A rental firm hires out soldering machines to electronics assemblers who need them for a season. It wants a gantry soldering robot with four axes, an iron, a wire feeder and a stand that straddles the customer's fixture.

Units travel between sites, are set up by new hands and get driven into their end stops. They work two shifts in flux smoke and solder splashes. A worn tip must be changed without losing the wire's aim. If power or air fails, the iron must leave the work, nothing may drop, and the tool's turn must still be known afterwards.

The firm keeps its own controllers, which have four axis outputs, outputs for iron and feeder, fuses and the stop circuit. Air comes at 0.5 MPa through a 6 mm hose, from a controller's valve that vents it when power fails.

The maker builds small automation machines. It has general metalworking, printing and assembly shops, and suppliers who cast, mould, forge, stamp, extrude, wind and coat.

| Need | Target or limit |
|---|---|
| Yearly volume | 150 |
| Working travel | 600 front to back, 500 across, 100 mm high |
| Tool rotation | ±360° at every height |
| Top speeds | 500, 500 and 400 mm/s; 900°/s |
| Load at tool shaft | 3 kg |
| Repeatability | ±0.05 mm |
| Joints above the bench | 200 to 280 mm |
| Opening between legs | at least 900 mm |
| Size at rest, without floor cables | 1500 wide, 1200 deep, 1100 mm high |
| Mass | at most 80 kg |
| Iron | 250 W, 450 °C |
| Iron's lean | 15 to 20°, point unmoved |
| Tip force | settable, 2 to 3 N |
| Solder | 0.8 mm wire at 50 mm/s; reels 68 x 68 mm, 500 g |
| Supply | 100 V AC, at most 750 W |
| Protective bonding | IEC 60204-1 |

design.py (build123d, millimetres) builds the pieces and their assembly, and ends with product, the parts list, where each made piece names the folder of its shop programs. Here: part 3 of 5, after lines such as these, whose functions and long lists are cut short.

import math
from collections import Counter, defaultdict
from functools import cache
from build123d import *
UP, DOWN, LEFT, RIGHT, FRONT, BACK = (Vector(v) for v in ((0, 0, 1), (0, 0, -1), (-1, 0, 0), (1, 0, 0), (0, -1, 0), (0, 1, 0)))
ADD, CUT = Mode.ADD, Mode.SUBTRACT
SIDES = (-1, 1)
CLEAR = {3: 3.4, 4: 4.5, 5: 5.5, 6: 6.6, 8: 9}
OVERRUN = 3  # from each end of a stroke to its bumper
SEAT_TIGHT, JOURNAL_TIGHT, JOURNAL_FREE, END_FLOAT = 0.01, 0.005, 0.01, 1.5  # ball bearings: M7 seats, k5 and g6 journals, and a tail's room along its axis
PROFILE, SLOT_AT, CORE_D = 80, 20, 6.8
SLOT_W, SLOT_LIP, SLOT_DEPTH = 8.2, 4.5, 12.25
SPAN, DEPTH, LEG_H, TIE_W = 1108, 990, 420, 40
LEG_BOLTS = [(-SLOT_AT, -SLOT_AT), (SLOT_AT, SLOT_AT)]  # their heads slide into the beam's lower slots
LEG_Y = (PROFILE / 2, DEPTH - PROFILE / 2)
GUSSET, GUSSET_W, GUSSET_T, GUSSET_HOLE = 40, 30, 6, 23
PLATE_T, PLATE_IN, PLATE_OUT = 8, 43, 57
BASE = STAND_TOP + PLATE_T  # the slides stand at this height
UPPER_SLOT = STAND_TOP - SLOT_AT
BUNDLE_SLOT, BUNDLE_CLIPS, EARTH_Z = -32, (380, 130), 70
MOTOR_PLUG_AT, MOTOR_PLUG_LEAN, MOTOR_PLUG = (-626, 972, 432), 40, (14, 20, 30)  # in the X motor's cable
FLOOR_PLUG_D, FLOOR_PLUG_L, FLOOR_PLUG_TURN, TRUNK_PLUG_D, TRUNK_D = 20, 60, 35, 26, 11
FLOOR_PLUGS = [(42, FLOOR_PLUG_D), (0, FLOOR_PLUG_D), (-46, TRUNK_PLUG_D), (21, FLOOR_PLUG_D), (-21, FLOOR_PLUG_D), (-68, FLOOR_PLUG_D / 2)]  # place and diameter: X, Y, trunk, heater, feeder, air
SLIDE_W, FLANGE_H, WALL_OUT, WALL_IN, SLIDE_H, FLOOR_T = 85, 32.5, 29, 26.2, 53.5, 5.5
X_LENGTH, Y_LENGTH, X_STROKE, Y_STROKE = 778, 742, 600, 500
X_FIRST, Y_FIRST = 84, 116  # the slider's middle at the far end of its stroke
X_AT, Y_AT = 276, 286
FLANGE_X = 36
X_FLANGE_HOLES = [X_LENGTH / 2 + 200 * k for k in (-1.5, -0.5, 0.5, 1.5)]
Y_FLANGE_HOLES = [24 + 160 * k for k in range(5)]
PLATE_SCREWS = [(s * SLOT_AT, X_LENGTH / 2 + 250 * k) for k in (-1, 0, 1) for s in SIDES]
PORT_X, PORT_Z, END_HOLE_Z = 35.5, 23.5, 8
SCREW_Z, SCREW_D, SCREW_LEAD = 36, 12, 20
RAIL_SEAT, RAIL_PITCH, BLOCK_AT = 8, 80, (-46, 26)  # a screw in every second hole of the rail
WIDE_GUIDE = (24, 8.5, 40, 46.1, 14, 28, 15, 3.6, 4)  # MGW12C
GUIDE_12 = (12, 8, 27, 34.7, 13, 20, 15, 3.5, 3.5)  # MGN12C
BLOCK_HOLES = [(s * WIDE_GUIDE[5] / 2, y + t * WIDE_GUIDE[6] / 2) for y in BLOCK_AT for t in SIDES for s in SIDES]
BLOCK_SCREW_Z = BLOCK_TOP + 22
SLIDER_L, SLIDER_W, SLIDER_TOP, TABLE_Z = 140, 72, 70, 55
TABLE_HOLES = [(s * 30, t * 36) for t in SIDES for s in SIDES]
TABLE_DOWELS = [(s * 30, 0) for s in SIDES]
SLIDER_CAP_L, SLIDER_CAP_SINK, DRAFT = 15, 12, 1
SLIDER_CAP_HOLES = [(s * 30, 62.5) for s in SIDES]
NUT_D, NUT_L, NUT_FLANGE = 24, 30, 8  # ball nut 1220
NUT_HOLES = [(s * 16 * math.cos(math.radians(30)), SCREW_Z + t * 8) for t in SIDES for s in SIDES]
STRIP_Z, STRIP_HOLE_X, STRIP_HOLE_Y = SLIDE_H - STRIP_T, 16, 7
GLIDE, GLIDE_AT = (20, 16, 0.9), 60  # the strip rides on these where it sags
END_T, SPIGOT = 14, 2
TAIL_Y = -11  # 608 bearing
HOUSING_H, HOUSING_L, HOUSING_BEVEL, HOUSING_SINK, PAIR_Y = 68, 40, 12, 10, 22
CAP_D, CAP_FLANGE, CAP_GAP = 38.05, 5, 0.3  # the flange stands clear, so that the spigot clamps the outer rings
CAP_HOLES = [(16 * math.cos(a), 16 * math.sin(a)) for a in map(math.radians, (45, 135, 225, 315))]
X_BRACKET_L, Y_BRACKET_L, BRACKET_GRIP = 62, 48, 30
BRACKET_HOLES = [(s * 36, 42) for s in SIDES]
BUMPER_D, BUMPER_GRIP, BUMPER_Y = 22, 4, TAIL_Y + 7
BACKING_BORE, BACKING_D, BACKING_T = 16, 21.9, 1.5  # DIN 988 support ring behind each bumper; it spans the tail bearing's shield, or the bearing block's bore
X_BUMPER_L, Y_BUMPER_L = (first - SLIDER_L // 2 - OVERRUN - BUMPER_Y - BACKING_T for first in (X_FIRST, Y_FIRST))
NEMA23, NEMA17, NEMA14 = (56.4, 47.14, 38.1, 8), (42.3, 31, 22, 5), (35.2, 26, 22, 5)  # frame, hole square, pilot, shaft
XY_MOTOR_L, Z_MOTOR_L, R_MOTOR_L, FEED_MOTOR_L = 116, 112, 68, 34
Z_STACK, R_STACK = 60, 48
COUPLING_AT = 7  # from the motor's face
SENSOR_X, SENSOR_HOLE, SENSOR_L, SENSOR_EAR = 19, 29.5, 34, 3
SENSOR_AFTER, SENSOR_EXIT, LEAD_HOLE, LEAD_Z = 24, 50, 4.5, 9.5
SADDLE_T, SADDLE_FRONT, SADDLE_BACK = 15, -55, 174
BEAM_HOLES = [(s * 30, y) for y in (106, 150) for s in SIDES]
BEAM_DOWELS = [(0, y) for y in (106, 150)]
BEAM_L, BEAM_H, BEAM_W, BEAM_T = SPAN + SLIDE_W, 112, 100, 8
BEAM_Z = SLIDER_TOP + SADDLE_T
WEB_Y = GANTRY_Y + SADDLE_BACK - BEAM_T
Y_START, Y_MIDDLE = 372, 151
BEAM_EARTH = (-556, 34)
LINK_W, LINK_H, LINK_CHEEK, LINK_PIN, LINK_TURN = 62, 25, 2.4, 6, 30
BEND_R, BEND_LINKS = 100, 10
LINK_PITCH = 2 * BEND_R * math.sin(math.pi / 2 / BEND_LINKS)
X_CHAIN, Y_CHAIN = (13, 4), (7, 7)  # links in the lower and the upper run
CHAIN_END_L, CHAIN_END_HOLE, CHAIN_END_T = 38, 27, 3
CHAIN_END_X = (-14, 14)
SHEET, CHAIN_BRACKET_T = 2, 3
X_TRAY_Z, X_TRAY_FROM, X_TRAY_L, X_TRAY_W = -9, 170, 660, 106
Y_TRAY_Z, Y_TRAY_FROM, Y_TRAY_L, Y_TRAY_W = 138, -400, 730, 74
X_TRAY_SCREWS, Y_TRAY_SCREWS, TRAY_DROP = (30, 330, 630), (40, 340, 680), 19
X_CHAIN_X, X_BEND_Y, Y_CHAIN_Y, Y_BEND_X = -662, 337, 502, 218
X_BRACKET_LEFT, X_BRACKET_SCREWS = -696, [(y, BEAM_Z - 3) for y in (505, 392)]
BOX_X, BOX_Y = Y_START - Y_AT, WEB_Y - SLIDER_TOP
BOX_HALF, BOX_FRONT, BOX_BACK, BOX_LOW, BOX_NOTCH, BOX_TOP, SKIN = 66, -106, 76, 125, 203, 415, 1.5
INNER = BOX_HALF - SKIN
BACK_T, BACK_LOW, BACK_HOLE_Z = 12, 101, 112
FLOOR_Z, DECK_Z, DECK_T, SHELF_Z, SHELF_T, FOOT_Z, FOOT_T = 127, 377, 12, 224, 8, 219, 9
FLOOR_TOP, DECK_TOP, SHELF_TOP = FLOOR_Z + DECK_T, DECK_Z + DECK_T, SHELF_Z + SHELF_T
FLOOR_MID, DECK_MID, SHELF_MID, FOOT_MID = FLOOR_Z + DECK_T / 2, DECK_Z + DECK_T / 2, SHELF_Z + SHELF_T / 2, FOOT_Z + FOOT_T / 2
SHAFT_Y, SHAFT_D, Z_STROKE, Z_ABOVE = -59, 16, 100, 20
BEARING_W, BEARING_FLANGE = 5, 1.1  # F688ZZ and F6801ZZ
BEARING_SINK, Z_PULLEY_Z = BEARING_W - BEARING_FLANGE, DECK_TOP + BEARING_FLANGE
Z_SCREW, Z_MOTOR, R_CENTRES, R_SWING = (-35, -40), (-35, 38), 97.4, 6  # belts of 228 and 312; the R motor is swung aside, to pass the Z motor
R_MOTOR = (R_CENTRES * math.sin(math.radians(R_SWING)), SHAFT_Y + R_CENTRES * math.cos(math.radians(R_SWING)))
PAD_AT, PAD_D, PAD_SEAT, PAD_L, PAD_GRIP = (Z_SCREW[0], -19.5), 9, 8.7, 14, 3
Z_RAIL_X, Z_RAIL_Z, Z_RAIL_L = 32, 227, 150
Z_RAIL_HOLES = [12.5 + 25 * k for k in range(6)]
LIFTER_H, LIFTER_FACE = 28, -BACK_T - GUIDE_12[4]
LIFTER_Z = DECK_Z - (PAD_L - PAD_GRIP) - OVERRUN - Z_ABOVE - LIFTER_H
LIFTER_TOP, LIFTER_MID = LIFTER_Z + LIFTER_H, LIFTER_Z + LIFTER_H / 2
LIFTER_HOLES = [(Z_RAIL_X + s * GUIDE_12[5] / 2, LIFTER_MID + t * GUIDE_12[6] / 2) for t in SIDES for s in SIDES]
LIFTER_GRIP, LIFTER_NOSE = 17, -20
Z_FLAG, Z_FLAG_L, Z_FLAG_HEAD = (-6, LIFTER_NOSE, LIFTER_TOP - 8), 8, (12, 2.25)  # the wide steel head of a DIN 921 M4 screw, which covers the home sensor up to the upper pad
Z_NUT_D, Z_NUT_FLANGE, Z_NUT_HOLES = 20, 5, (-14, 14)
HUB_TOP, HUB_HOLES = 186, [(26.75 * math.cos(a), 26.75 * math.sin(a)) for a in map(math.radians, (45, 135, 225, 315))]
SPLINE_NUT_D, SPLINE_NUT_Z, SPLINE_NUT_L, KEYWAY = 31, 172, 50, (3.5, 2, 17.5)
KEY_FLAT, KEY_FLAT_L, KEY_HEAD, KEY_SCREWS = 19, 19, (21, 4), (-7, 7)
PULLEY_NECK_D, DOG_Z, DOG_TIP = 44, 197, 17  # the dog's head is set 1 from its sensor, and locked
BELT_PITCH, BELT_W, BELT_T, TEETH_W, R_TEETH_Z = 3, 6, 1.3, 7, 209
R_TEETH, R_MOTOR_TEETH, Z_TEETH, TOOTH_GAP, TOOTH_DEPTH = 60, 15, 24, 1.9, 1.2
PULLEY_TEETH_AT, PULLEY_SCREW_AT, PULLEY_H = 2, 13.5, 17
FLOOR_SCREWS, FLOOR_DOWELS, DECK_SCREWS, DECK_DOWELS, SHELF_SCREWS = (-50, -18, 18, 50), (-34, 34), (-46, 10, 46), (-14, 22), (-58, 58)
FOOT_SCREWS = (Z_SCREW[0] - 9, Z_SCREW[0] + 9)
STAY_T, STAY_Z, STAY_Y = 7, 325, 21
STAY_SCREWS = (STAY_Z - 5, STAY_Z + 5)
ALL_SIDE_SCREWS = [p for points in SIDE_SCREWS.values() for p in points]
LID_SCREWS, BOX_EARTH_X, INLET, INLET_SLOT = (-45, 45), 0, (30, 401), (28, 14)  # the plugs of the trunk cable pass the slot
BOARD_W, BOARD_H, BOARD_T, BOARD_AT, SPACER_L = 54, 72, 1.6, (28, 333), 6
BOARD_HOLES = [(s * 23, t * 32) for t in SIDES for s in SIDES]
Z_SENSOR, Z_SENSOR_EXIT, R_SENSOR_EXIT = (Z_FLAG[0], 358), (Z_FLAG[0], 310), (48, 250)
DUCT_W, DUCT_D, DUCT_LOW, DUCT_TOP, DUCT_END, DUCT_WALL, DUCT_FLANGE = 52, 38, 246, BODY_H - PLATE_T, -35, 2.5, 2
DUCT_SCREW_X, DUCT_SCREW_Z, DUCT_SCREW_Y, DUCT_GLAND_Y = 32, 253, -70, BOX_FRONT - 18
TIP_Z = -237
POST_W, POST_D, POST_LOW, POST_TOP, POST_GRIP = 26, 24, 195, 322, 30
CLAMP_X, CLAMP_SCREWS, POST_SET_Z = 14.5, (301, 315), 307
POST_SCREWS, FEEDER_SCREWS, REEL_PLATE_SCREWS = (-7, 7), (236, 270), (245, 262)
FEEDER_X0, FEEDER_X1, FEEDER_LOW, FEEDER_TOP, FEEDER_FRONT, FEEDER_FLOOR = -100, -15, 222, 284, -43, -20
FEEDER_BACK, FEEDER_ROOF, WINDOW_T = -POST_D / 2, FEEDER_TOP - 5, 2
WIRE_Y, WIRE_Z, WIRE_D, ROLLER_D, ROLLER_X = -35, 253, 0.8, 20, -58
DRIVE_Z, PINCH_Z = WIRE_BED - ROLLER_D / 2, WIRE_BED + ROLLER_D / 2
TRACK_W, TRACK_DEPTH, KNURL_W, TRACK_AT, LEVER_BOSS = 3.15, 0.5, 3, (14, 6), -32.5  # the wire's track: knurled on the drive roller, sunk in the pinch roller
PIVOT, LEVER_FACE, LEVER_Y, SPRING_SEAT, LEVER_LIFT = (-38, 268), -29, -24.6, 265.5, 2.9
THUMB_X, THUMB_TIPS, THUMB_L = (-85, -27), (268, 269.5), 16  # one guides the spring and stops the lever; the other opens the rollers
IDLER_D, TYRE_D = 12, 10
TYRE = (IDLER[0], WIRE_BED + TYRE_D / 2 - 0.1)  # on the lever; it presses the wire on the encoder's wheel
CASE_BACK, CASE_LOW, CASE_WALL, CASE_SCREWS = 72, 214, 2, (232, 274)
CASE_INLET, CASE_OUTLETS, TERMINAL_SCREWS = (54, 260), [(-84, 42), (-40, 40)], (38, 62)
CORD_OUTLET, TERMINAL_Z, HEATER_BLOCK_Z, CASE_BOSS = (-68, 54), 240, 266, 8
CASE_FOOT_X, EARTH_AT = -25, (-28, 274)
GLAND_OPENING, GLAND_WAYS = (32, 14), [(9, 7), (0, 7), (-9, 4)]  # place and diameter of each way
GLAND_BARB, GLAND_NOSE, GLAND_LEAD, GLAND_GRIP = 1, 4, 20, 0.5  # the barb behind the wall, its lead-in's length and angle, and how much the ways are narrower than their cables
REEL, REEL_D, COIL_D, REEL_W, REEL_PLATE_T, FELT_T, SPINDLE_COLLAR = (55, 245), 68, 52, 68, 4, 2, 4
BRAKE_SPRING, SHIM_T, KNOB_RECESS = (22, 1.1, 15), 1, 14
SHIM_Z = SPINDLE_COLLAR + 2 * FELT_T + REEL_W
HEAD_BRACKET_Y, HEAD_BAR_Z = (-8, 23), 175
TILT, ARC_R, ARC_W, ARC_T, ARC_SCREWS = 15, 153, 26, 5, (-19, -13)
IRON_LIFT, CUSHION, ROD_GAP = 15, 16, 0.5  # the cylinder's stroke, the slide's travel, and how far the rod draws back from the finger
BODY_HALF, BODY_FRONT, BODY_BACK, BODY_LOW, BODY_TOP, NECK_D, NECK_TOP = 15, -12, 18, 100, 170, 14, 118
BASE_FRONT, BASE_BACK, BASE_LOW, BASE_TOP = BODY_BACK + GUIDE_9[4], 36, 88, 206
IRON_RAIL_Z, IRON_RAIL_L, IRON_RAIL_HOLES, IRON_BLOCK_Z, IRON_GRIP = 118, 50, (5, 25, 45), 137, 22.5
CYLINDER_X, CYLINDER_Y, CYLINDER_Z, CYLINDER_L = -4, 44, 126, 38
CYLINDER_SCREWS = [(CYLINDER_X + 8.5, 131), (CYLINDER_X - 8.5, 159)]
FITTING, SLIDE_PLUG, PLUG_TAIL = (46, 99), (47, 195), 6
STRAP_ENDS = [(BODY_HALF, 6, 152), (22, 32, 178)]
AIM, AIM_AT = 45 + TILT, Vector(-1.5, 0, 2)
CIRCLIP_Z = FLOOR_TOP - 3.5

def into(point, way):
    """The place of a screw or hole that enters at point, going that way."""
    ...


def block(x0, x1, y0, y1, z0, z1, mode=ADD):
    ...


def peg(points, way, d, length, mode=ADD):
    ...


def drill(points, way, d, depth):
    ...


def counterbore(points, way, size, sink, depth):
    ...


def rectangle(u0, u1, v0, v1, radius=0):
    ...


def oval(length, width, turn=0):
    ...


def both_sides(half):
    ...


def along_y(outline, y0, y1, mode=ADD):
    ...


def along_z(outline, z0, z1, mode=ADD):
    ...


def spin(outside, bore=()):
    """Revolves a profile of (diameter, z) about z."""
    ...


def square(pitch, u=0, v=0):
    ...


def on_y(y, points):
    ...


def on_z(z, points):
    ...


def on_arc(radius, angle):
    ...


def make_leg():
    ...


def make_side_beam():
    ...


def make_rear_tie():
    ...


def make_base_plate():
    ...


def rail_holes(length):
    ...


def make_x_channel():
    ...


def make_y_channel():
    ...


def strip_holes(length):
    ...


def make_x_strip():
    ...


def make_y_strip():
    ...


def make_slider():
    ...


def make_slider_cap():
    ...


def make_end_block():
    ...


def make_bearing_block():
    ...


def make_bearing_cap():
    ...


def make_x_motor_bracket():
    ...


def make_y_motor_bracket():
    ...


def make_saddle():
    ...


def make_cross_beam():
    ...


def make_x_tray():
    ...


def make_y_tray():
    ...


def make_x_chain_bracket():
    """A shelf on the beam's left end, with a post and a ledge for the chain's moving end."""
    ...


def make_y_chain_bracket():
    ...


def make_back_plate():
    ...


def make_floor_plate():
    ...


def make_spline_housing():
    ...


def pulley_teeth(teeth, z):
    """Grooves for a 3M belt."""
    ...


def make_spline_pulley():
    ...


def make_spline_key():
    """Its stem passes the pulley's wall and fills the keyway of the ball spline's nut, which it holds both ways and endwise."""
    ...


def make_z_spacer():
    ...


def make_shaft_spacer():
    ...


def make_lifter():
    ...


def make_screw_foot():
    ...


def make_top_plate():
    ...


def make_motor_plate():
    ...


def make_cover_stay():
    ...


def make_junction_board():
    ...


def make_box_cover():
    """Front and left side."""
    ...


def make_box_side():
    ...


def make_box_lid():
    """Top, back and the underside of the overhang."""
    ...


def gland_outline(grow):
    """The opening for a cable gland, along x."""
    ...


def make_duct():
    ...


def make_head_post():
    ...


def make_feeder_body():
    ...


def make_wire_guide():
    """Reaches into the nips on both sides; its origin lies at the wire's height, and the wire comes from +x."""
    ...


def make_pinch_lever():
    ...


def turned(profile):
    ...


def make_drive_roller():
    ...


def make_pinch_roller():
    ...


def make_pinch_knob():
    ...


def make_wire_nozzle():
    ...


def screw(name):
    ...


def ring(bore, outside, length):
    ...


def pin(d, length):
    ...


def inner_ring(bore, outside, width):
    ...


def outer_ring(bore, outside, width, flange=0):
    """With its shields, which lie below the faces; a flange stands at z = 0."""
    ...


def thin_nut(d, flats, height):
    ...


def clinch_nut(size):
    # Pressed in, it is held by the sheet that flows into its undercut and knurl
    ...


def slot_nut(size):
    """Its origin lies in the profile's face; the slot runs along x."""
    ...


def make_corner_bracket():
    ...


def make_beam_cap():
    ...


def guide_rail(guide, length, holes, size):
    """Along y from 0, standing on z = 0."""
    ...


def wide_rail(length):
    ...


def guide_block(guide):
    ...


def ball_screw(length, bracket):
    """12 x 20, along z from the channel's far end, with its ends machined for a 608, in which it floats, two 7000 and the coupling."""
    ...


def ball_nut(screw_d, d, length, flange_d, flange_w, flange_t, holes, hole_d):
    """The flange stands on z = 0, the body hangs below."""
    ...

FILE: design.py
@cache
def motor_case(nema, length, stack):
    """Its face on z = 0, the shaft toward +z, the socket toward +x; behind the stack lie brake and encoder."""
    frame, holes, pilot, shaft = nema
    h, notch = frame / 2, holes / 2 - 4.8
    with BuildPart() as case:
        if nema == NEMA23:
            along_z(rectangle(-h, h, -h, h, 4), -5, 0)
            along_z(both_sides([(notch, -h), (notch, -notch, 4), (h, -notch), (h, notch), (notch, notch, 4), (notch, h)]), -stack, -5)
            drill(on_z(0, square(holes)), DOWN, 5.2, 5)
        else:
            along_z(both_sides([(h - 4, -h), (h, 4 - h), (h, h - 4), (h - 4, h)]), -stack, 0)
            drill(on_z(0, square(holes)), DOWN, 3, 5)
        if length > stack:
            tail, corner = (24, 18) if nema == NEMA23 else (h, 6)  # a NEMA 23's screws pass beside its brake
            along_z(rectangle(-tail, tail, -tail, tail, corner), -length, -stack)
        peg([(0, 0, 0)], UP, pilot - 0.05, 1.6)
        block(17, h + 7, -8, 8, -stack + 1, -stack + 13)
        drill([(0, 0, 1.6)], DOWN, shaft + 0.06, 9)
        drill([(0, 0, -6)], DOWN, frame * 0.55 + 0.4, stack - 12)
    return case.part


@cache
def motor_rotor(nema, stack, reach):
    frame, shaft = nema[0], nema[3]
    with BuildPart() as rotor:
        spin([(frame * 0.55, -stack + 6.05), (frame * 0.55, -6.05), (shaft, -6.05), (shaft, reach - 0.4), (shaft - 0.8, reach)])
        block(shaft / 2 - 0.5, shaft, -shaft, shaft, 5, reach, CUT)
    return rotor.part


def make_coupling():
    # Two clamp hubs and a spider: the motor goes in and out with its own hub, and needs no key here. One solid
    return turned(([(25, 0), (25, 11), (19, 11), (19, 13), (25, 13), (25, 17), (19, 17), (19, 19), (25, 19), (25, 30)], [(8, 0), (8, 30)]))


def make_glide_pad():
    with BuildPart() as glide:
        Box(*GLIDE, align=(Align.CENTER, Align.CENTER, Align.MIN))
    return glide.part


def make_home_sensor():
    """Flat inductive switch; it senses at y = 3, and its lead leaves the far end."""
    with BuildPart() as sensor:
        block(-3, 3, 0, SENSOR_L - 10, 0, 5)
        block(-3.5, 3.5, SENSOR_L - 10, SENSOR_L, 0, SENSOR_EAR)
        drill([(0, SENSOR_HOLE, 0)], UP, 3.2, SENSOR_EAR)
    return sensor.part


def chain_cheeks(x, toward, outer):
    """A pair of cheeks round the joint at x: the outer ones have eyes, the inner ones pins."""
    z, r = LINK_W / 2 - LINK_CHEEK - (0 if outer else LINK_CHEEK + 0.2), LINK_H / 2 - 0.1
    for s in SIDES:
        peg([(x, 0, s * z)], UP * s, 2 * r, LINK_CHEEK)
        block(x, toward, -r, r, s * z, s * (z + LINK_CHEEK))
        peg([(x, 0, s * z)], UP * s, LINK_PIN + 0.2 * outer, LINK_CHEEK if outer else 2 * LINK_CHEEK + 0.2, CUT if outer else ADD)


def make_chain_link():
    """From its eyes at the origin to its pins along x; it bends toward +y."""
    mid, r, inside = LINK_PITCH / 2, LINK_H / 2 - 0.1, LINK_W / 2 - 2 * LINK_CHEEK - 0.2
    with BuildPart() as link:
        chain_cheeks(0, mid + 2.4, True)
        chain_cheeks(LINK_PITCH, mid - 2.4, False)
        for s in SIDES:
            block(mid - 2.4, mid + 2.4, -r, r, s * (inside - 0.5), s * (LINK_W / 2 - 1))
        block(mid - 11, mid + 11, -r, 2 - r, 0.3 - inside, inside - 0.3)
        block(mid - 7, mid + 7, r - 2, r, 0.3 - inside, inside - 0.3)
    return link.part


def chain_end(way, outer):
    half = LINK_W / 2 - (0 if outer else LINK_CHEEK + 0.2)
    with BuildPart() as end:
        chain_cheeks(0, way * CHAIN_END_L, outer)
        block(way * 16, way * CHAIN_END_L, way * LINK_H / 2, way * (LINK_H / 2 - CHAIN_END_T), -half, half)
        drill([(way * CHAIN_END_HOLE, way * LINK_H / 2, z) for z in CHAIN_END_X], FRONT * way, CLEAR[4], CHAIN_END_T)
    return end.part


def make_spline_shaft():
    low, flat = TIP_Z + POST_TOP - POST_GRIP, TIP_Z + POST_SET_Z
    with BuildPart() as shaft:
        spin([(SHAFT_D - 1, low), (SHAFT_D, low + 0.5), (SHAFT_D, LIFTER_Z - BEARING_FLANGE), (12 - JOURNAL_FREE, LIFTER_Z - BEARING_FLANGE), (12 - JOURNAL_FREE, LIFTER_TOP), (12, LIFTER_TOP), (12, LIFTER_TOP + 8.5), (11, LIFTER_TOP + 9)])
        for s in SIDES:
            peg([(s * SHAFT_D / 2, 0, low)], UP, 3, LIFTER_Z - low - 6, CUT)
        block(-8, 8, SHAFT_D / 2 - 1, SHAFT_D, flat - 5, flat + 5, CUT)
    return shaft.part


def make_spline_nut():
    wide, deep, long = KEYWAY
    with BuildPart() as nut:
        spin([(SPLINE_NUT_D, 0), (SPLINE_NUT_D, SPLINE_NUT_L)], [(SHAFT_D + 0.1, 0), (SHAFT_D + 0.1, SPLINE_NUT_L)])
        peg([(s * SHAFT_D / 2, 0, 3) for s in SIDES], UP, 2.94, SPLINE_NUT_L - 6)  # the rows of balls
        along_y(Pos(0, SPLINE_NUT_L / 2) * oval(long, wide, 90), -SPLINE_NUT_D / 2, deep - SPLINE_NUT_D / 2, CUT)
    return nut.part


def make_z_ball_screw():
    tail, lock, free, journal = FOOT_Z + FOOT_T - 6, Z_PULLEY_Z + PULLEY_H, 6 - JOURNAL_FREE, 8 - JOURNAL_FREE
    return turned(([(5.2, tail), (free, tail + 0.4), (free, tail + 6 + END_FLOAT), (10, tail + 6 + END_FLOAT), (10, DECK_Z - BEARING_FLANGE), (journal, DECK_Z - BEARING_FLANGE), (journal, Z_PULLEY_Z), (8, Z_PULLEY_Z),
                    (8, lock + 4), (7, lock + 4.5)], []))


def pulley(teeth, bore):
    tip = teeth * BELT_PITCH / math.pi - 0.76
    low, high = PULLEY_TEETH_AT, PULLEY_TEETH_AT + TEETH_W
    with BuildPart() as wheel:
        spin([(10.5, 0), (10.5, 1), (tip + 4, 1), (tip + 4, low), (tip, low), (tip, high), (tip + 4, high), (tip + 4, high + 1), (bore + 8, high + 1), (bore + 8, PULLEY_H)], [(bore, 0), (bore, PULLEY_H)])
        pulley_teeth(teeth, low)
        drill([(0, 0, PULLEY_SCREW_AT)], RIGHT, 3, 10)
    return wheel.part


def belt(first_teeth, second_teeth, centres):
    """The belt's back, on the tips of two pulleys: one at the origin, and one so far along y."""
    # Its teeth are left off
    r1, r2 = (teeth * BELT_PITCH / math.pi / 2 - 0.37 for teeth in (first_teeth, second_teeth))
    lean, wheels = (r1 - r2) / centres, ((0, r1), (centres, r2))
    with BuildPart() as band:
        for grow, mode in ((BELT_T, ADD), (0, CUT)):
            with BuildSketch():
                for y, r in wheels:
                    with Locations((0, y)):
                        Circle(r + grow)
                Polygon(*both_sides([((r + grow) * math.sqrt(1 - lean ** 2), y + (r + grow) * lean) for y, r in wheels]), align=None)
            extrude(amount=BELT_W, mode=mode)
    return band.part


def make_circlip():
    """For a DIN 471 groove. It has no lugs, because it turns in the floor plate's recess."""
    with BuildPart() as clip:
        spin([(40, 0), (40, 1.5)], [(33, 0), (33, 1.5)])
        block(0, 21, -2.5, 2.5, 0, 1.5, CUT)
    return clip.part

def make_air_cylinder():
    # Its spring, under the piston, is left off
    x, y, back, low, high = CYLINDER_X, CYLINDER_Y, BASE_BACK + 16, CYLINDER_Z + 4.5, CYLINDER_Z + IRON_LIFT + 12
    with BuildPart() as cylinder:
        along_z(rectangle(x - 12, x + 12, BASE_BACK, back, 1), CYLINDER_Z, CYLINDER_Z + CYLINDER_L)
        block(x + 1, x + 5, back, back + 3, CYLINDER_Z + 8, CYLINDER_Z + 26)  # its reed switch
        drill([(x, y, CYLINDER_Z + 6)], UP, 12, IRON_LIFT + 5)
        drill([(x, y, CYLINDER_Z + 6)], UP, 9, IRON_LIFT + 7)
        drill([(x, y, CYLINDER_Z + 6)], UP, 6.06, CYLINDER_L)
        drill([(x, y, CYLINDER_Z)], UP, 5, 5.5)
        drill([(x, y, low), (x, y, high)], LEFT, 1.5, 9.5)  # from the port to the rod's side of the piston
        drill([(x - 8.5, y, low)], UP, 1.2, high - low)
        drill([(x + 4.8, y, CYLINDER_Z)], UP, 1, 6)  # vents the spring's side
        counterbore(on_y(back, CYLINDER_SCREWS), FRONT, 3, 2, back - BASE_BACK)
    return cylinder.part


def make_piston_rod():
    return turned(([(11.94, CYLINDER_Z + 6), (11.94, CYLINDER_Z + 11), (6, CYLINDER_Z + 11), (6, BODY_TOP - ROD_GAP - 0.5), (5, BODY_TOP - ROD_GAP)], []))


@cache
def panel_plug(hole, body, length, bore=0):
    """A round socket with its plug, or a hose fitting: the panel's face is z = 0."""
    outside = [(hole, -PLUG_TAIL), (hole, 0), (body + 2, 0), (body + 2, 2), (body - 2, 2), (body - 2, 5), (body, 5), (body, 0.6 * length), (body - 2, 0.6 * length), (body - 2, 0.85 * length), (0.6 * body, length)]
    return turned((outside, [(bore, -PLUG_TAIL), (bore, length)] if bore else []))


def thumb_screw(length, head_d, head_h, slot=0):
    with BuildPart() as piece:
        spin([(3.2, -length), (4, 0.4 - length), (4, 0), (head_d, 0), (head_d, head_h - 0.8), (head_d - 1.6, head_h)])
        if slot:
            block(-head_d, head_d, -slot / 2, slot / 2, head_h - 1.5, head_h, CUT)
    return piece.part


def make_cable_clip():
    with BuildPart() as clip:
        along_z(rectangle(-26, 0, -19, 19, 4), -7.5, 7.5)
        block(-SHEET, 0, BUNDLE_SLOT - 8, 0, -7.5, 7.5)
        along_z(rectangle(-24, -SHEET, -17, 17, 2), -7.5, 7.5, CUT)
        drill([(0, BUNDLE_SLOT, 0)], LEFT, CLEAR[6], SHEET)
    return clip.part


@cache
def earth_lug(size):
    """With its washer; the lead leaves along x."""
    with BuildPart() as lug:
        peg([(0, 0, 0)], UP, 2 * size, SHEET)
        block(0, size + 8, -2, 2, 0, SHEET)
        block(size + 2, size + 8, -2, 2, 0, 4)
        drill([(0, 0, 0)], UP, CLEAR[size], SHEET)
    return lug.part


@cache
def line_plug(d, length, bore=0):
    """A plug on a cable's end, or a hose coupling; the cable enters at z = 0."""
    outside = [(0.7 * d, 0), (0.9 * d, 0.1 * length), (0.9 * d, 0.6 * length), (d, 0.6 * length), (d, 0.85 * length), (0.7 * d, 0.85 * length), (0.7 * d, length)]
    return turned((outside, [(bore, 0), (bore, length)] if bore else []))


def make_lead_bush():
    length = SLIDE_W / 2 - WALL_IN
    return turned(([(LEAD_HOLE + 0.15, -length), (LEAD_HOLE + 0.15, 0), (7, 0), (7, 1.5)], [(2.5, -length), (2.5, 1.5)]))


def make_cable_gland():
    """A split insert that grips two cables and the air hose; the wall's outside is z = 0, and the barb behind the wall takes the loop's pull."""
    with BuildPart() as gland:
        along_z(gland_outline(2), 0, 4)
        along_z(gland_outline(0.2), -CASE_WALL, 0)
        extrude(Plane.XY.offset(-CASE_WALL) * gland_outline(GLAND_BARB), GLAND_NOSE, dir=DOWN, taper=GLAND_LEAD)
        for x, d in GLAND_WAYS:
            drill([(x, 0, 4)], DOWN, d - GLAND_GRIP, 4 + CASE_WALL + GLAND_NOSE)
    return gland.part


def make_grommet():
    long, wide = INLET_SLOT
    with BuildPart() as grommet:
        along_z(oval(long, wide), -SKIN, 0)
        for low in (-SKIN - 2, 0):
            along_z(oval(long + 3, wide + 3), low, low + 2)
        drill([(0, 0, 2)], DOWN, TRUNK_D, SKIN + 4)
    return grommet.part


def terminal_block(height):
    with BuildPart() as strip:
        block(-12, 0, TERMINAL_SCREWS[0] - 6, TERMINAL_SCREWS[1] + 6, -height / 2, height / 2)
        drill([(0, y, 0) for y in TERMINAL_SCREWS], LEFT, 3, 7.5)
    return strip.part


def make_cord_grip():
    """Cable gland M12; the wall's outside is z = 0."""
    with BuildPart() as grip:
        add(thin_nut(12, 15, 3.5))
        spin([(12, -8), (12, 5.5), (16.8, 5.5), (16.8, 17), (12, 22)], [(5.5, -8), (5.5, 22)])
    return grip.part


def make_motor_plug():
    wide, deep, long = MOTOR_PLUG
    with BuildPart() as plug:
        along_z(rectangle(-deep / 2, deep / 2, -wide / 2, wide / 2, 1), 0, long)
        block(-3, 3, -wide / 2 - 2, 0, long / 3, 2 * long / 3)  # the latch
    return plug.part


# ---------------------------------------------------------------- Places

X_AXIS, GUIDE = (Pos(s * SPAN / 2, END_T, BASE) for s in SIDES)
Y_AXIS = Plane((Y_START, WEB_Y, BASE + Y_MIDDLE), x_dir=UP, z_dir=FRONT).location
SLIDES = [(X_AXIS, X_LENGTH), (GUIDE, X_LENGTH), (Y_AXIS, Y_LENGTH)]
SLIDERS = [X_AXIS * Pos(0, X_AT), GUIDE * Pos(0, X_AT), Y_AXIS * Pos(0, Y_AT)]
SLIDER_CAPS = [slider * Rot(0, 0, turn) * Pos(0, SLIDER_L / 2) for slider in SLIDERS for turn in (0, 180)]
ENDS = [X_AXIS, GUIDE, GUIDE * Pos(0, X_LENGTH) * Rot(0, 0, 180), Y_AXIS]
HOUSINGS = [X_AXIS * Pos(0, X_LENGTH), Y_AXIS * Pos(0, Y_LENGTH)]
BRACKETS = [(HOUSINGS[0] * Pos(0, HOUSING_L), X_BRACKET_L), (HOUSINGS[1] * Pos(0, HOUSING_L), Y_BRACKET_L)]
XY_MOTORS = [place * Plane((0, length, SCREW_Z), x_dir=RIGHT * s, z_dir=FRONT).location for (place, length), s in zip(BRACKETS, SIDES)]
XY_SENSORS = [X_AXIS * Pos(-SENSOR_X, X_FIRST + X_STROKE + SENSOR_AFTER, FLOOR_T), Y_AXIS * Pos(SENSOR_X, Y_FIRST + Y_STROKE + SENSOR_AFTER, FLOOR_T)]
SADDLES = [slider * Pos(0, 0, SLIDER_TOP) for slider in SLIDERS[:2]]
LEGS = [Pos(s * SPAN / 2, y) for y in LEG_Y for s in SIDES]
CORNERS = [*[Plane((s * (SPAN / 2 + SLOT_AT), y, LEG_H), x_dir=way, z_dir=UP).location for y, way in ((PROFILE, BACK), (DEPTH - PROFILE, FRONT)) for s in SIDES],
           *[Plane((s * (SPAN - PROFILE) / 2, y, z), x_dir=LEFT * s, z_dir=way).location for y, z, way in ((DEPTH - TIE_W / 2, LEG_H, UP), (DEPTH - TIE_W, UPPER_SLOT, BACK)) for s in SIDES]]
UPPER_NUT, SIDE_NUT = Plane((GUSSET_HOLE, 0, 0), x_dir=RIGHT, z_dir=DOWN).location, Plane((0, 0, -GUSSET_HOLE), x_dir=UP, z_dir=RIGHT).location
LEG_SIDE = Pos(-(SPAN + PROFILE) / 2, LEG_Y[1] - SLOT_AT - BUNDLE_SLOT)
LEG_EARTH = LEG_SIDE * Plane((0, BUNDLE_SLOT, EARTH_Z), x_dir=DOWN, z_dir=LEFT).location
LINE_PLUGS = [Pos(-(SPAN + PROFILE) / 2, DEPTH) * Rot(0, 0, FLOOR_PLUG_TURN) * into((x, 2 * FLOOR_PLUG_L, d / 2), FRONT) for x, d in FLOOR_PLUGS]
IN_LINE = Pos(MOTOR_PLUG_AT) * Rot(0, -MOTOR_PLUG_LEAN, 0)
X_TRAY = Pos(-(SPAN + PROFILE) / 2, X_TRAY_FROM, BASE + X_TRAY_Z)
Y_TRAY = Plane((Y_TRAY_FROM, WEB_Y + BEAM_T, BASE + Y_TRAY_Z), x_dir=FRONT, z_dir=UP).location
BOX = Pos(BOX_X, BOX_Y, BASE)
SHAFT, Z_AXIS = BOX * Pos(0, SHAFT_Y), BOX * Pos(*Z_SCREW)
Z_RAIL = BOX * Plane((Z_RAIL_X, -BACK_T, Z_RAIL_Z), x_dir=RIGHT, z_dir=FRONT).location
Z_MOTOR_AT = BOX * Pos(*Z_MOTOR, DECK_Z) * Rot(0, 0, 90)
R_MOTOR_AT = BOX * Plane((*R_MOTOR, SHELF_TOP), x_dir=RIGHT, z_dir=DOWN).location
PULLEYS = [BOX * Pos(*Z_MOTOR, Z_PULLEY_Z) * Rot(0, 0, 90), BOX * Pos(*R_MOTOR, R_TEETH_Z - PULLEY_TEETH_AT), Z_AXIS * Pos(0, 0, Z_PULLEY_Z) * Rot(0, 0, -90)]
BOX_SENSORS = [BOX * Plane((Z_SENSOR[0], -BACK_T, Z_SENSOR[1]), x_dir=LEFT, z_dir=FRONT).location, BOX * Plane((-3, -BACK_T, DOG_Z), x_dir=DOWN, z_dir=FRONT).location]
BOARD = BOX * Plane((BOARD_AT[0], SPACER_L, BOARD_AT[1]), x_dir=LEFT, z_dir=BACK).location
BRACKET_FIXINGS = [Plane((X_BRACKET_LEFT, y, BASE + z), x_dir=BACK, z_dir=LEFT).location for y, z in X_BRACKET_SCREWS]
BONDS = [BRACKET_FIXINGS[0], Plane((BEAM_EARTH[0], WEB_Y + BEAM_T, BASE + BEAM_Z + BEAM_EARTH[1]), x_dir=UP, z_dir=BACK).location,
         BOX * Plane((BOX_EARTH_X, BOX_BACK + CHAIN_BRACKET_T, DECK_MID), x_dir=LEFT, z_dir=BACK).location]
HEAD = SHAFT * Pos(0, 0, TIP_Z)
FEED_MOTOR = HEAD * Plane((ROLLER_X, FEEDER_BACK, DRIVE_Z), x_dir=DOWN, z_dir=FRONT).location
HEAD_EARTH = HEAD * Plane((EARTH_AT[0], FEEDER_BACK, EARTH_AT[1]), x_dir=DOWN, z_dir=BACK).location
SPINDLE = HEAD * Plane((REEL[0], POST_D / 2, REEL[1]), x_dir=RIGHT, z_dir=FRONT).location
KNOB = SPINDLE * Pos(0, 0, SHIM_Z + SHIM_T + BRAKE_SPRING[2] - KNOB_RECESS)
LEAN = Rot(0, TILT, 0)
IRON = HEAD * LEAN
STRAP_LUGS = [IRON * Plane(p, x_dir=DOWN, z_dir=RIGHT).location for p in STRAP_ENDS]
IRON_RAIL = IRON * Plane((0, BASE_FRONT, IRON_RAIL_Z), x_dir=RIGHT, z_dir=FRONT).location
NEEDLE = IRON * Pos(AIM_AT) * Rot(0, -AIM, 0)


def chain_places(start, back, runs):
    """The place of each link of a chain whose bend begins at start, and last that of its moving end; both runs lie toward back."""
    centre = Vector(start) + UP * BEND_R
    bend = [centre - back * BEND_R * math.sin(a) - UP * BEND_R * math.cos(a) for a in (math.pi * k / BEND_LINKS for k in range(BEND_LINKS + 1))]
    pins = [bend[0] + back * LINK_PITCH * k for k in range(runs[0], 0, -1)] + bend + [bend[-1] + back * LINK_PITCH * k for k in range(1, runs[1] + 2)]
    return [Plane(a, x_dir=b - a, z_dir=UP.cross(back)).location for a, b in zip(pins, pins[1:])]


X_LINKS = chain_places((X_CHAIN_X, X_BEND_Y, BASE + X_TRAY_Z + LINK_H / 2), BACK, X_CHAIN)
Y_LINKS = chain_places((Y_BEND_X, Y_CHAIN_Y, BASE + Y_TRAY_Z + LINK_H / 2), LEFT, Y_CHAIN)
CHAIN_FIXINGS = [links[k] * into((way * CHAIN_END_HOLE, way * LINK_H / 2, z), BACK * way) for links in (X_LINKS, Y_LINKS) for k, way in ((0, -1), (-1, 1)) for z in CHAIN_END_X]


def spot(place, x=0, y=0, z=0):
    return (place * Pos(x, y, z)).position


def heading(place, way):
    return spot(place, *way) - place.position


if __name__ == "__main__":
    leg, side_beam, base_plate, corner_bracket, beam_cap = make_leg(), make_side_beam(), make_base_plate(), make_corner_bracket(), make_beam_cap()
    x_channel, x_strip, slider, slider_cap, end_block = make_x_channel(), make_x_strip(), make_slider(), make_slider_cap(), make_end_block()
    bearing_block, bearing_cap, coupling, sensor, saddle = make_bearing_block(), make_bearing_cap(), make_coupling(), make_home_sensor(), make_saddle()
    link, chain_foot, chain_eye, stay, nozzle = make_chain_link(), chain_end(-1, False), chain_end(1, True), make_cover_stay(), make_wire_nozzle()
    xy_nut = ball_nut(SCREW_D, NUT_D, NUT_L, 40, 27, NUT_FLANGE, [(x, z - SCREW_Z) for x, z in NUT_HOLES], CLEAR[4])
    thumb, lead_bush, cable_clip, glide_pad, gland = thumb_screw(THUMB_L, 10, 6), make_lead_bush(), make_cable_clip(), make_glide_pad(), make_cable_gland()
    axial = Plane((0, 0, SCREW_Z), x_dir=RIGHT, z_dir=BACK).location  # z along a slide's screw
    pad = turned(([(PAD_D, 0), (PAD_D, PAD_L)], []))
    pairs = [p * axial * Pos(0, 0, PAIR_Y + 8 * k) for p in HOUSINGS for k in (0, 1)]
    tails = [p * axial * Pos(0, 0, TAIL_Y) for p in (X_AXIS, Y_AXIS)]
    hub_bearings = [SHAFT * Pos(0, 0, z) for z in (HUB_TOP - 7, FLOOR_TOP - 2)]
    shaft_bearings = [SHAFT * into((0, 0, LIFTER_Z - BEARING_FLANGE), DOWN), SHAFT * into((0, 0, LIFTER_TOP + BEARING_FLANGE), UP)]
    z_bearings = [Z_AXIS * into((0, 0, DECK_Z - BEARING_FLANGE), DOWN), Z_AXIS * into((0, 0, DECK_TOP + BEARING_FLANGE), UP)]
    z_tail = Z_AXIS * Pos(0, 0, FOOT_Z + FOOT_T - 6)
    duct_fixings = [*[BOX * into((s * DUCT_SCREW_X, BOX_FRONT, DUCT_SCREW_Z), BACK) for s in SIDES], *[BOX * into((s * DUCT_SCREW_X, DUCT_SCREW_Y, BOX_TOP), DOWN) for s in SIDES]]
    arc_fixings = [HEAD * into(p, FRONT) for p in on_y(HEAD_BRACKET_Y[1] + ARC_T, [on_arc(ARC_R, a) for a in ARC_SCREWS])]
    flip, wire_guide = Rot(180, 0, 0), make_wire_guide()
    pinch_at, tyre_at = (HEAD * into((x, LEVER_BOSS, z), BACK) for x, z in ((ROLLER_X, PINCH_Z), TYRE))
    cord_outlet = HEAD * into((*CORD_OUTLET, CASE_LOW), UP)

    assembly = Compound(children=[
        *[p * leg for p in LEGS],  # Leg
        *[Pos(s * SPAN / 2, 0, LEG_H + PROFILE / 2) * side_beam for s in SIDES],  # Side beam
        Pos(0, DEPTH - TIE_W / 2, LEG_H + PROFILE / 2) * make_rear_tie(),  # Rear tie-1
        *[p * into((x, y, LEG_H + SLOT_LIP), DOWN) * screw("Leg bolt") for p in LEGS for x, y in LEG_BOLTS],  # Leg bolt
        *[p * corner_bracket for p in CORNERS],  # Corner bracket
        *[p * slot_nut(8) for p in [c * UPPER_NUT for c in CORNERS[:4]] + [CORNERS[k] * SIDE_NUT for k in (6, 7, 0, 1, 2, 4, 3, 5)] + [c * UPPER_NUT for c in CORNERS[4:]]],  # Bracket nut
        *[p * nut * Pos(0, 0, GUSSET_T) * screw("Bracket screw") for nut in (UPPER_NUT, SIDE_NUT) for p in CORNERS],  # Bracket screw
        *[into((s * SPAN / 2, y, LEG_H + PROFILE / 2), way) * beam_cap for y, way in ((0, BACK), (DEPTH, FRONT)) for s in SIDES],  # Beam cap
        *[p * base_plate for p in (X_AXIS, ENDS[2])],  # Base plate
        *[p * Pos(x, y, -PLATE_T) * Rot(0, 0, 90) * slot_nut(6) for p in (X_AXIS, GUIDE) for x, y in PLATE_SCREWS],  # Slot nut
        *[X_TRAY * Plane((0, y, -TRAY_DROP), x_dir=BACK, z_dir=LEFT).location * slot_nut(6) for y in X_TRAY_SCREWS],  # Slot nut
        *[LEG_SIDE * Plane((0, BUNDLE_SLOT, z), x_dir=UP, z_dir=LEFT).location * slot_nut(6) for z in (EARTH_Z, *BUNDLE_CLIPS[::-1])],  # Slot nut
        *[p * Pos(x, y) * screw("Plate screw") for p in (X_AXIS, GUIDE) for x, y in PLATE_SCREWS],  # Plate screw
        *[LEG_SIDE * Pos(0, 0, z) * cable_clip for z in BUNDLE_CLIPS],  # Cable clip
        LEG_EARTH * earth_lug(6),  # Frame earth lug-1
        *[LEG_SIDE * into((-SHEET, BUNDLE_SLOT, z), RIGHT) * screw("Slot screw") for z in (*BUNDLE_CLIPS, EARTH_Z)],  # Slot screw
        LINE_PLUGS[0] * line_plug(FLOOR_PLUG_D, FLOOR_PLUG_L),  # X plug-1
        LINE_PLUGS[1] * line_plug(FLOOR_PLUG_D, FLOOR_PLUG_L),  # Y plug-1
        LINE_PLUGS[2] * line_plug(TRUNK_PLUG_D, FLOOR_PLUG_L),  # Trunk plug-1
        LINE_PLUGS[3] * line_plug(FLOOR_PLUG_D, FLOOR_PLUG_L),  # Heater plug-1
        LINE_PLUGS[4] * line_plug(FLOOR_PLUG_D, 0.8 * FLOOR_PLUG_L),  # Feeder plug-1
        LINE_PLUGS[5] * line_plug(FLOOR_PLUG_D / 2, FLOOR_PLUG_L / 2, 4.1),  # Air inlet-1
        IN_LINE * make_motor_plug(),  # Motor plug-1
        *[X_TRAY * into((-SHEET, y, -TRAY_DROP), RIGHT) * screw("Slot screw") for y in X_TRAY_SCREWS],  # Slot screw

        *[p * x_channel for p in (X_AXIS, GUIDE)],  # X channel
        Y_AXIS * make_y_channel(),  # Y channel-1
        *[p * Pos(0, 3, RAIL_SEAT) * wide_rail(X_LENGTH) for p in (X_AXIS, GUIDE)],  # X rail
        Y_AXIS * Pos(0, 3, RAIL_SEAT) * wide_rail(Y_LENGTH),  # Y rail-1
        *[p * Pos(0, y, RAIL_SEAT + WIDE_GUIDE[8]) * screw("Rail screw") for p, length in SLIDES for y in rail_holes(length)],  # Rail screw
        *[p * Pos(0, y, RAIL_SEAT) * guide_block(WIDE_GUIDE) for p in SLIDERS[:2] for y in BLOCK_AT],  # X guide block
        *[SLIDERS[2] * Pos(0, y, RAIL_SEAT) * guide_block(WIDE_GUIDE) for y in BLOCK_AT],  # Y guide block
        *[p * slider for p in SLIDERS],  # Slider
        *[p * Pos(x, y, BLOCK_SCREW_Z) * screw("Block screw") for p in SLIDERS for x, y in BLOCK_HOLES],  # Block screw
        *[p * Pos(0, s * GLIDE_AT, STRIP_Z - 1) * glide_pad for p in SLIDERS for s in SIDES],  # Glide pad
        *[p * slider_cap for p in SLIDER_CAPS],  # Slider cap
        *[p * into((x, SLIDER_CAP_L - SLIDER_CAP_SINK, z), FRONT) * screw("Slider cap screw") for p in SLIDER_CAPS for x, z in SLIDER_CAP_HOLES],  # Slider cap screw
        X_AXIS * axial * ball_screw(X_LENGTH, X_BRACKET_L),  # X ball screw-1
        Y_AXIS * axial * ball_screw(Y_LENGTH, Y_BRACKET_L),  # Y ball screw-1
        SLIDERS[0] * axial * Pos(0, 0, SLIDER_L / 2) * xy_nut,  # X ball nut-1
        SLIDERS[2] * axial * Pos(0, 0, SLIDER_L / 2) * xy_nut,  # Y ball nut-1
        *[p * into((x, SLIDER_L / 2 + NUT_FLANGE, z), FRONT) * screw("Nut screw") for p in SLIDERS[::2] for x, z in NUT_HOLES],  # Nut screw
        *[p * end_block for p in ENDS],  # End block
        *[p * into((s * PORT_X, 4 - END_T, PORT_Z), BACK) * screw("End screw") for p in ENDS for s in SIDES],  # End screw
        *[p * outer_ring(8, 22, 7) for p in tails],  # Tail bearing
        *[p * inner_ring(8, 22, 7) for p in tails],  # Tail bearing ring
        *[p * axial * Pos(0, 0, y) * ring(BACKING_BORE, BACKING_D, BACKING_T) for p, length in SLIDES[::2] for y in (BUMPER_Y, length - SPIGOT + BUMPER_GRIP - BACKING_T)],  # Bumper backing
        *[X_AXIS * axial * Pos(0, 0, y) * ring(14, BUMPER_D + 0.5, X_BUMPER_L) for y in (BUMPER_Y + BACKING_T, X_FIRST + X_STROKE + OVERRUN + SLIDER_L / 2 + NUT_FLANGE)],  # X bumper
        *[Y_AXIS * axial * Pos(0, 0, y) * ring(14, BUMPER_D + 0.5, Y_BUMPER_L) for y in (BUMPER_Y + BACKING_T, Y_FIRST + Y_STROKE + OVERRUN + SLIDER_L / 2 + NUT_FLANGE)],  # Y bumper
        *[p * bearing_block for p in HOUSINGS],  # Bearing block
        *[p * into((s * PORT_X, HOUSING_L - HOUSING_SINK, PORT_Z), FRONT) * screw("Housing screw") for p in HOUSINGS for s in SIDES],  # Housing screw
        *[p * into((x, BRACKET_GRIP, z), FRONT) * screw("Housing screw") for p, _ in BRACKETS for x, z in BRACKET_HOLES],  # Housing screw
        *[p * outer_ring(10, 26, 8) for p in pairs],  # Thrust bearing
        *[p * inner_ring(10, 26, 8) for p in pairs],  # Thrust bearing ring
        *[p * axial * Pos(0, 0, PAIR_Y + 16) * thin_nut(10, 16, 5) for p in HOUSINGS],  # Lock nut
        *[p * axial * Pos(0, 0, CAP_GAP) * bearing_cap for p, _ in BRACKETS],  # Bearing cap
        *[p * axial * Pos(x, y, CAP_GAP + CAP_FLANGE) * screw("Cap screw") for p, _ in BRACKETS for x, y in CAP_HOLES],  # Cap screw
        *[p * Pos(0, 0, COUPLING_AT) * coupling for p in XY_MOTORS],  # Coupling
        BRACKETS[0][0] * make_x_motor_bracket(),  # X motor bracket-1
        BRACKETS[1][0] * make_y_motor_bracket(),  # Y motor bracket-1
        *[p * motor_case(NEMA23, XY_MOTOR_L, 56) for p in XY_MOTORS],  # Slide motor
        *[p * motor_rotor(NEMA23, 56, 20) for p in XY_MOTORS],  # Slide rotor
        *[p * into((x, y, -5), UP) * screw("Motor screw") for p in XY_MOTORS for x, y in square(NEMA23[1])],  # Motor screw
        *[p * sensor for p in XY_SENSORS + BOX_SENSORS],  # Home sensor
        *[p * Pos(0, SENSOR_HOLE, SENSOR_EAR) * screw("Sensor screw") for p in XY_SENSORS + BOX_SENSORS],  # Sensor screw
        *[p * into((s * (SLIDE_W / 2 - SENSOR_X), SENSOR_EXIT, LEAD_Z - FLOOR_T), LEFT * s) * lead_bush for p, s in zip(XY_SENSORS, SIDES)],  # Lead bush
        *[p * Pos(0, 0, STRIP_Z) * x_strip for p in (X_AXIS, GUIDE)],  # X cover strip
        Y_AXIS * Pos(0, 0, STRIP_Z) * make_y_strip(),  # Y cover strip-1
        *[p * Pos(x, y, SLIDE_H) * screw("Strip screw") for p, length in SLIDES for x, y in strip_holes(length)],  # Strip screw
        *[p * Pos(s * FLANGE_X, y, FLANGE_H) * screw("Flange screw") for p, holes in ((X_AXIS, X_FLANGE_HOLES), (GUIDE, X_FLANGE_HOLES), (Y_AXIS, Y_FLANGE_HOLES)) for y in holes for s in SIDES],  # Flange screw

        *[p * Pos(x, y, SLIDER_TOP - 8) * pin(5, 16) for p in SLIDERS for x, y in TABLE_DOWELS],  # Table dowel
        *[p * saddle for p in SADDLES],  # Saddle
        *[p * Pos(x, y, SADDLE_T - 6.5) * screw("Saddle screw") for p in SADDLES for x, y in TABLE_HOLES],  # Saddle screw
        *[SADDLES[0] * Pos(x, y, SADDLE_T - 9) * pin(5, 16) for x, y in BEAM_DOWELS],  # Beam dowel
        Pos(0, WEB_Y, BASE + BEAM_Z) * make_cross_beam(),  # Cross beam-1
        *[p * Pos(x, y, SADDLE_T + BEAM_T + (CHAIN_BRACKET_T if p is SADDLES[0] and x < 0 else 0)) * screw("Beam screw") for p in SADDLES for x, y in BEAM_HOLES],  # Beam screw
        X_TRAY * make_x_tray(),  # X tray-1
        Y_TRAY * make_y_tray(),  # Y tray-1
        *[Y_TRAY * into((-SHEET, y, -TRAY_DROP), RIGHT) * screw("Tray screw") for y in Y_TRAY_SCREWS],  # Tray screw
        Pos(0, 0, BASE) * make_x_chain_bracket(),  # X chain bracket-1
        BOX * make_y_chain_bracket(),  # Y chain bracket-1
        *[p * Pos(0, 0, -t) * flip * clinch_nut(4) for p, t in zip(CHAIN_FIXINGS, (SHEET, SHEET, CHAIN_BRACKET_T, CHAIN_BRACKET_T) * 2)],  # Chain nut
        *[p * Pos(0, 0, CHAIN_END_T) * screw("Chain screw") for p in CHAIN_FIXINGS],  # Chain screw
        *[p * Pos(0, 0, -CHAIN_BRACKET_T) * flip * clinch_nut(4) for p in BRACKET_FIXINGS],  # Bond nut
        *[p * earth_lug(4) for p in BONDS],  # Bond lug
        *[p * screw("Bond screw") for p in (BRACKET_FIXINGS[1], *[bond * Pos(0, 0, SHEET) for bond in BONDS])],  # Bond screw
        *[links[0] * chain_foot for links in (X_LINKS, Y_LINKS)],  # Chain foot
        *[p * link for p in X_LINKS[:-1] + Y_LINKS[:-1]],  # Chain link
        *[links[-1] * chain_eye for links in (X_LINKS, Y_LINKS)],  # Chain eye

        BOX * make_back_plate(),  # Back plate-1
        *[BOX * into((y, 6.2 - BACK_T, Y_MIDDLE + x), BACK) * screw("Table screw") for x, y in TABLE_HOLES],  # Table screw
        *[BOX * into((x, -BACK_T + 8, FLOOR_MID), BACK) * pin(5, 16) for x in FLOOR_DOWELS],  # Chassis dowel
        *[BOX * Pos(x, -BACK_T / 2, DECK_Z - 8) * pin(5, 16) for x in DECK_DOWELS],  # Chassis dowel
        BOX * make_floor_plate(),  # Floor plate-1
        *[BOX * into((x, -6, FLOOR_MID), FRONT) * screw("Floor screw") for x in FLOOR_SCREWS],  # Floor screw
        SHAFT * Pos(0, 0, FLOOR_TOP - 10) * ring(SHAFT_D - 0.5, 24.5, 3),  # Wiper-1
        SHAFT * make_spline_housing(),  # Spline housing-1
        *[SHAFT * into((x, y, FLOOR_Z + 3), UP) * screw("Hub screw") for x, y in HUB_HOLES],  # Hub screw
        *[p * outer_ring(35, 47, 7) for p in hub_bearings],  # Hub bearing
        *[p * inner_ring(35, 47, 7) for p in hub_bearings],  # Hub bearing ring

        SHAFT * make_spline_pulley(),  # Spline pulley-1
        SHAFT * Pos(0, 0, CIRCLIP_Z) * make_circlip(),  # Circlip-1
        SHAFT * Pos(0, 0, SPLINE_NUT_Z) * make_spline_nut(),  # Spline nut-1
        SHAFT * Pos(0, 0, DOG_Z) * make_spline_key(),  # Spline key-1
        *[SHAFT * into((x, -KEY_FLAT - KEY_HEAD[1], DOG_Z), BACK) * screw("Key screw") for x in KEY_SCREWS],  # Key screw
        SHAFT * into((0, DOG_TIP + 20, DOG_Z), FRONT) * screw("Dog screw"),  # Dog screw-1
        SHAFT * into((0, PULLEY_NECK_D / 2, DOG_Z), FRONT) * thin_nut(4, 7, 2),  # Dog nut-1
        SHAFT * make_spline_shaft(),  # Spline shaft-1
        *[p * outer_ring(12, 21, BEARING_W, BEARING_FLANGE) for p in shaft_bearings],  # Shaft bearing
        *[p * inner_ring(12, 21, BEARING_W) for p in shaft_bearings],  # Shaft bearing ring
        SHAFT * Pos(0, 0, LIFTER_Z + BEARING_SINK) * make_shaft_spacer(),  # Shaft spacer-1
        SHAFT * Pos(0, 0, LIFTER_TOP + BEARING_FLANGE) * thin_nut(12, 18, 6),  # Shaft nut-1
        Z_RAIL * guide_rail(GUIDE_12, Z_RAIL_L, tuple(Z_RAIL_HOLES), 3),  # Z rail-1
        *[Z_RAIL * Pos(0, y, GUIDE_12[8]) * screw("Z rail screw") for y in Z_RAIL_HOLES],  # Z rail screw
        Z_RAIL * Pos(0, LIFTER_MID - Z_RAIL_Z) * guide_block(GUIDE_12),  # Z guide block-1
        BOX * make_lifter(),  # Lifter-1
        *[BOX * into((x, LIFTER_FACE - LIFTER_GRIP, z), BACK) * screw("Lifter screw") for x, z in LIFTER_HOLES],  # Lifter screw
        BOX * into(Z_FLAG, FRONT) * thumb_screw(Z_FLAG_L, *Z_FLAG_HEAD, 1),  # Z flag screw-1
        Z_AXIS * make_z_ball_screw(),  # Z ball screw-1
        Z_AXIS * Pos(0, 0, LIFTER_TOP) * ball_nut(10, Z_NUT_D, 28, 36, 22, Z_NUT_FLANGE, [(x, 0) for x in Z_NUT_HOLES], CLEAR[3]),  # Z ball nut-1
        *[Z_AXIS * Pos(x, 0, LIFTER_TOP + Z_NUT_FLANGE) * screw("Z nut screw") for x in Z_NUT_HOLES],  # Z nut screw
        BOX * make_screw_foot(),  # Screw foot-1
        z_tail * outer_ring(6, 19, 6),  # Z tail bearing-1
        z_tail * inner_ring(6, 19, 6),  # Z tail bearing ring-1
        *[BOX * Pos(*PAD_AT, z) * pad for z in (FOOT_Z + FOOT_T - PAD_GRIP, DECK_Z + PAD_GRIP - PAD_L)],  # Z pad
        BOX * make_motor_plate(),  # Motor plate-1
        BOX * make_top_plate(),  # Top plate-1
        *[BOX * into((x, -5, FOOT_MID), FRONT) * screw("Chassis screw") for x in FOOT_SCREWS],  # Chassis screw
        *[BOX * into((x, 5 - BACK_T, SHELF_MID), BACK) * screw("Chassis screw") for x in SHELF_SCREWS],  # Chassis screw
        *[BOX * Pos(x, -BACK_T / 2, DECK_TOP - 4.2) * screw("Chassis screw") for x in DECK_SCREWS],  # Chassis screw
        *[p * outer_ring(8, 16, BEARING_W, BEARING_FLANGE) for p in z_bearings],  # Z bearing
        *[p * inner_ring(8, 16, BEARING_W) for p in z_bearings],  # Z bearing ring
        Z_AXIS * Pos(0, 0, DECK_Z + BEARING_SINK) * make_z_spacer(),  # Z spacer-1
        Z_MOTOR_AT * motor_case(NEMA17, Z_MOTOR_L, Z_STACK),  # Z motor-1
        Z_MOTOR_AT * motor_rotor(NEMA17, Z_STACK, 30),  # Z rotor-1
        *[Z_MOTOR_AT * Pos(x, y, DECK_T) * screw("Z motor screw") for x, y in square(NEMA17[1])],  # Z motor screw
        R_MOTOR_AT * motor_case(NEMA17, R_MOTOR_L, R_STACK),  # R motor-1
        R_MOTOR_AT * motor_rotor(NEMA17, R_STACK, 24),  # R rotor-1
        *[R_MOTOR_AT * Pos(x, y, SHELF_T) * screw("R motor screw") for x, y in square(NEMA17[1])],  # R motor screw
        PULLEYS[0] * pulley(Z_TEETH, 5),  # Z motor pulley-1
        PULLEYS[1] * pulley(R_MOTOR_TEETH, 5),  # R motor pulley-1
        PULLEYS[2] * pulley(Z_TEETH, 8),  # Z screw pulley-1
        *[PULLEYS[k] * into((flat + 4, 0, PULLEY_SCREW_AT), LEFT) * screw("Pulley screw") for k, flat in ((1, 2), (0, 2), (2, 4))],  # Pulley screw
        PULLEYS[2] * Pos(0, 0, PULLEY_H) * thin_nut(8, 13, 4),  # Z lock nut-1
        Z_AXIS * Pos(0, 0, Z_PULLEY_Z + PULLEY_TEETH_AT + 0.5) * belt(Z_TEETH, Z_TEETH, Z_MOTOR[1] - Z_SCREW[1]),  # Z belt-1
        SHAFT * Pos(0, 0, R_TEETH_Z + 0.5) * Rot(0, 0, -R_SWING) * belt(R_TEETH, R_MOTOR_TEETH, R_CENTRES),  # R belt-1
        *[BOX * Pos(s * (INNER - STAY_T / 2), 0, STAY_Z) * stay for s in SIDES],  # Cover stay
        *[BOX * into((s * (INNER - STAY_T / 2), -BACK_T, z), BACK) * screw("Stay screw") for s in SIDES for z in STAY_SCREWS],  # Stay screw
        *[BOARD * Pos(x, y, -SPACER_L) * ring(3.2, 6, SPACER_L) for x, y in BOARD_HOLES],  # Board spacer
        BOARD * make_junction_board(),  # Junction board-1
        *[BOARD * Pos(x, y, BOARD_T) * screw("Board screw") for x, y in BOARD_HOLES],  # Board screw
        BOX * make_box_cover(),  # Box cover-1
        BOX * make_box_side(),  # Box side-1
        BOX * make_box_lid(),  # Box lid-1
        BOX * Plane((INLET[0], BOX_BACK, INLET[1]), x_dir=RIGHT, z_dir=BACK).location * make_grommet(),  # Grommet-1
        *[p * Pos(0, 0, -SKIN) * flip * clinch_nut(3) for p in duct_fixings],  # Duct nut
        BOX * make_duct(),  # Duct-1
        BOX * Plane((0, DUCT_GLAND_Y, DUCT_LOW), x_dir=RIGHT, z_dir=DOWN).location * gland,  # Cable gland-1
        *[BOX * into((s * BOX_HALF, y, z), LEFT * s) * screw("Cover screw") for s in SIDES for y, z in ALL_SIDE_SCREWS],  # Cover screw
        *[p * Pos(0, 0, DUCT_FLANGE) * screw("Cover screw") for p in duct_fixings],  # Cover screw
        *[BOX * into((x, y, z), FRONT) * screw("Lid screw") for y, z in ((BOX_BACK, SHELF_MID), (BOX_BACK + CHAIN_BRACKET_T, DECK_MID)) for x in LID_SCREWS],  # Lid screw

        HEAD * make_head_post(),  # Head post-1
        *[HEAD * into((CLAMP_X, -POST_D / 2, z), BACK) * screw("Clamp screw") for z in CLAMP_SCREWS],  # Clamp screw
        HEAD * into((0, POST_D / 2, POST_SET_Z), FRONT) * screw("Shaft set screw"),  # Shaft set screw-1
        HEAD * make_feeder_body(),  # Feeder body-1
        *[HEAD * into((0, FEEDER_FLOOR, z), BACK) * screw("Feeder screw") for z in FEEDER_SCREWS],  # Feeder screw
        FEED_MOTOR * Rot(0, 0, 180) * motor_case(NEMA14, FEED_MOTOR_L, FEED_MOTOR_L),  # Feed motor-1
        FEED_MOTOR * motor_rotor(NEMA14, FEED_MOTOR_L, 24),  # Feed rotor-1
        *[FEED_MOTOR * Pos(x, y, FEEDER_BACK - FEEDER_FLOOR) * screw("Feed motor screw") for x, y in square(NEMA14[1])],  # Feed motor screw
        FEED_MOTOR * Pos(0, 0, 9) * Rot(0, 0, 90) * make_drive_roller(),  # Drive roller-1
        FEED_MOTOR * into((6, 0, 13.5), LEFT) * screw("Roller screw"),  # Roller screw-1
        HEAD * make_pinch_lever(),  # Pinch lever-1
        HEAD * into((PIVOT[0], FEEDER_FLOOR, PIVOT[1]), BACK) * turned(([(3.2, -7), (4, -6.6), (4, 0), (4.96, 0), (4.96, 9), (9, 9), (9, 12.5)], [])),  # Lever pivot-1
        HEAD * into((ROLLER_X, LEVER_FACE, PINCH_Z), BACK) * make_pinch_roller(),  # Pinch roller-1
        pinch_at * outer_ring(4, 13, 5),  # Pinch bearing-1
        pinch_at * inner_ring(4, 13, 5),  # Pinch bearing ring-1
        pinch_at * make_pinch_knob(),  # Pinch knob-1
        tyre_at * outer_ring(3, TYRE_D, 4),  # Tyre-1
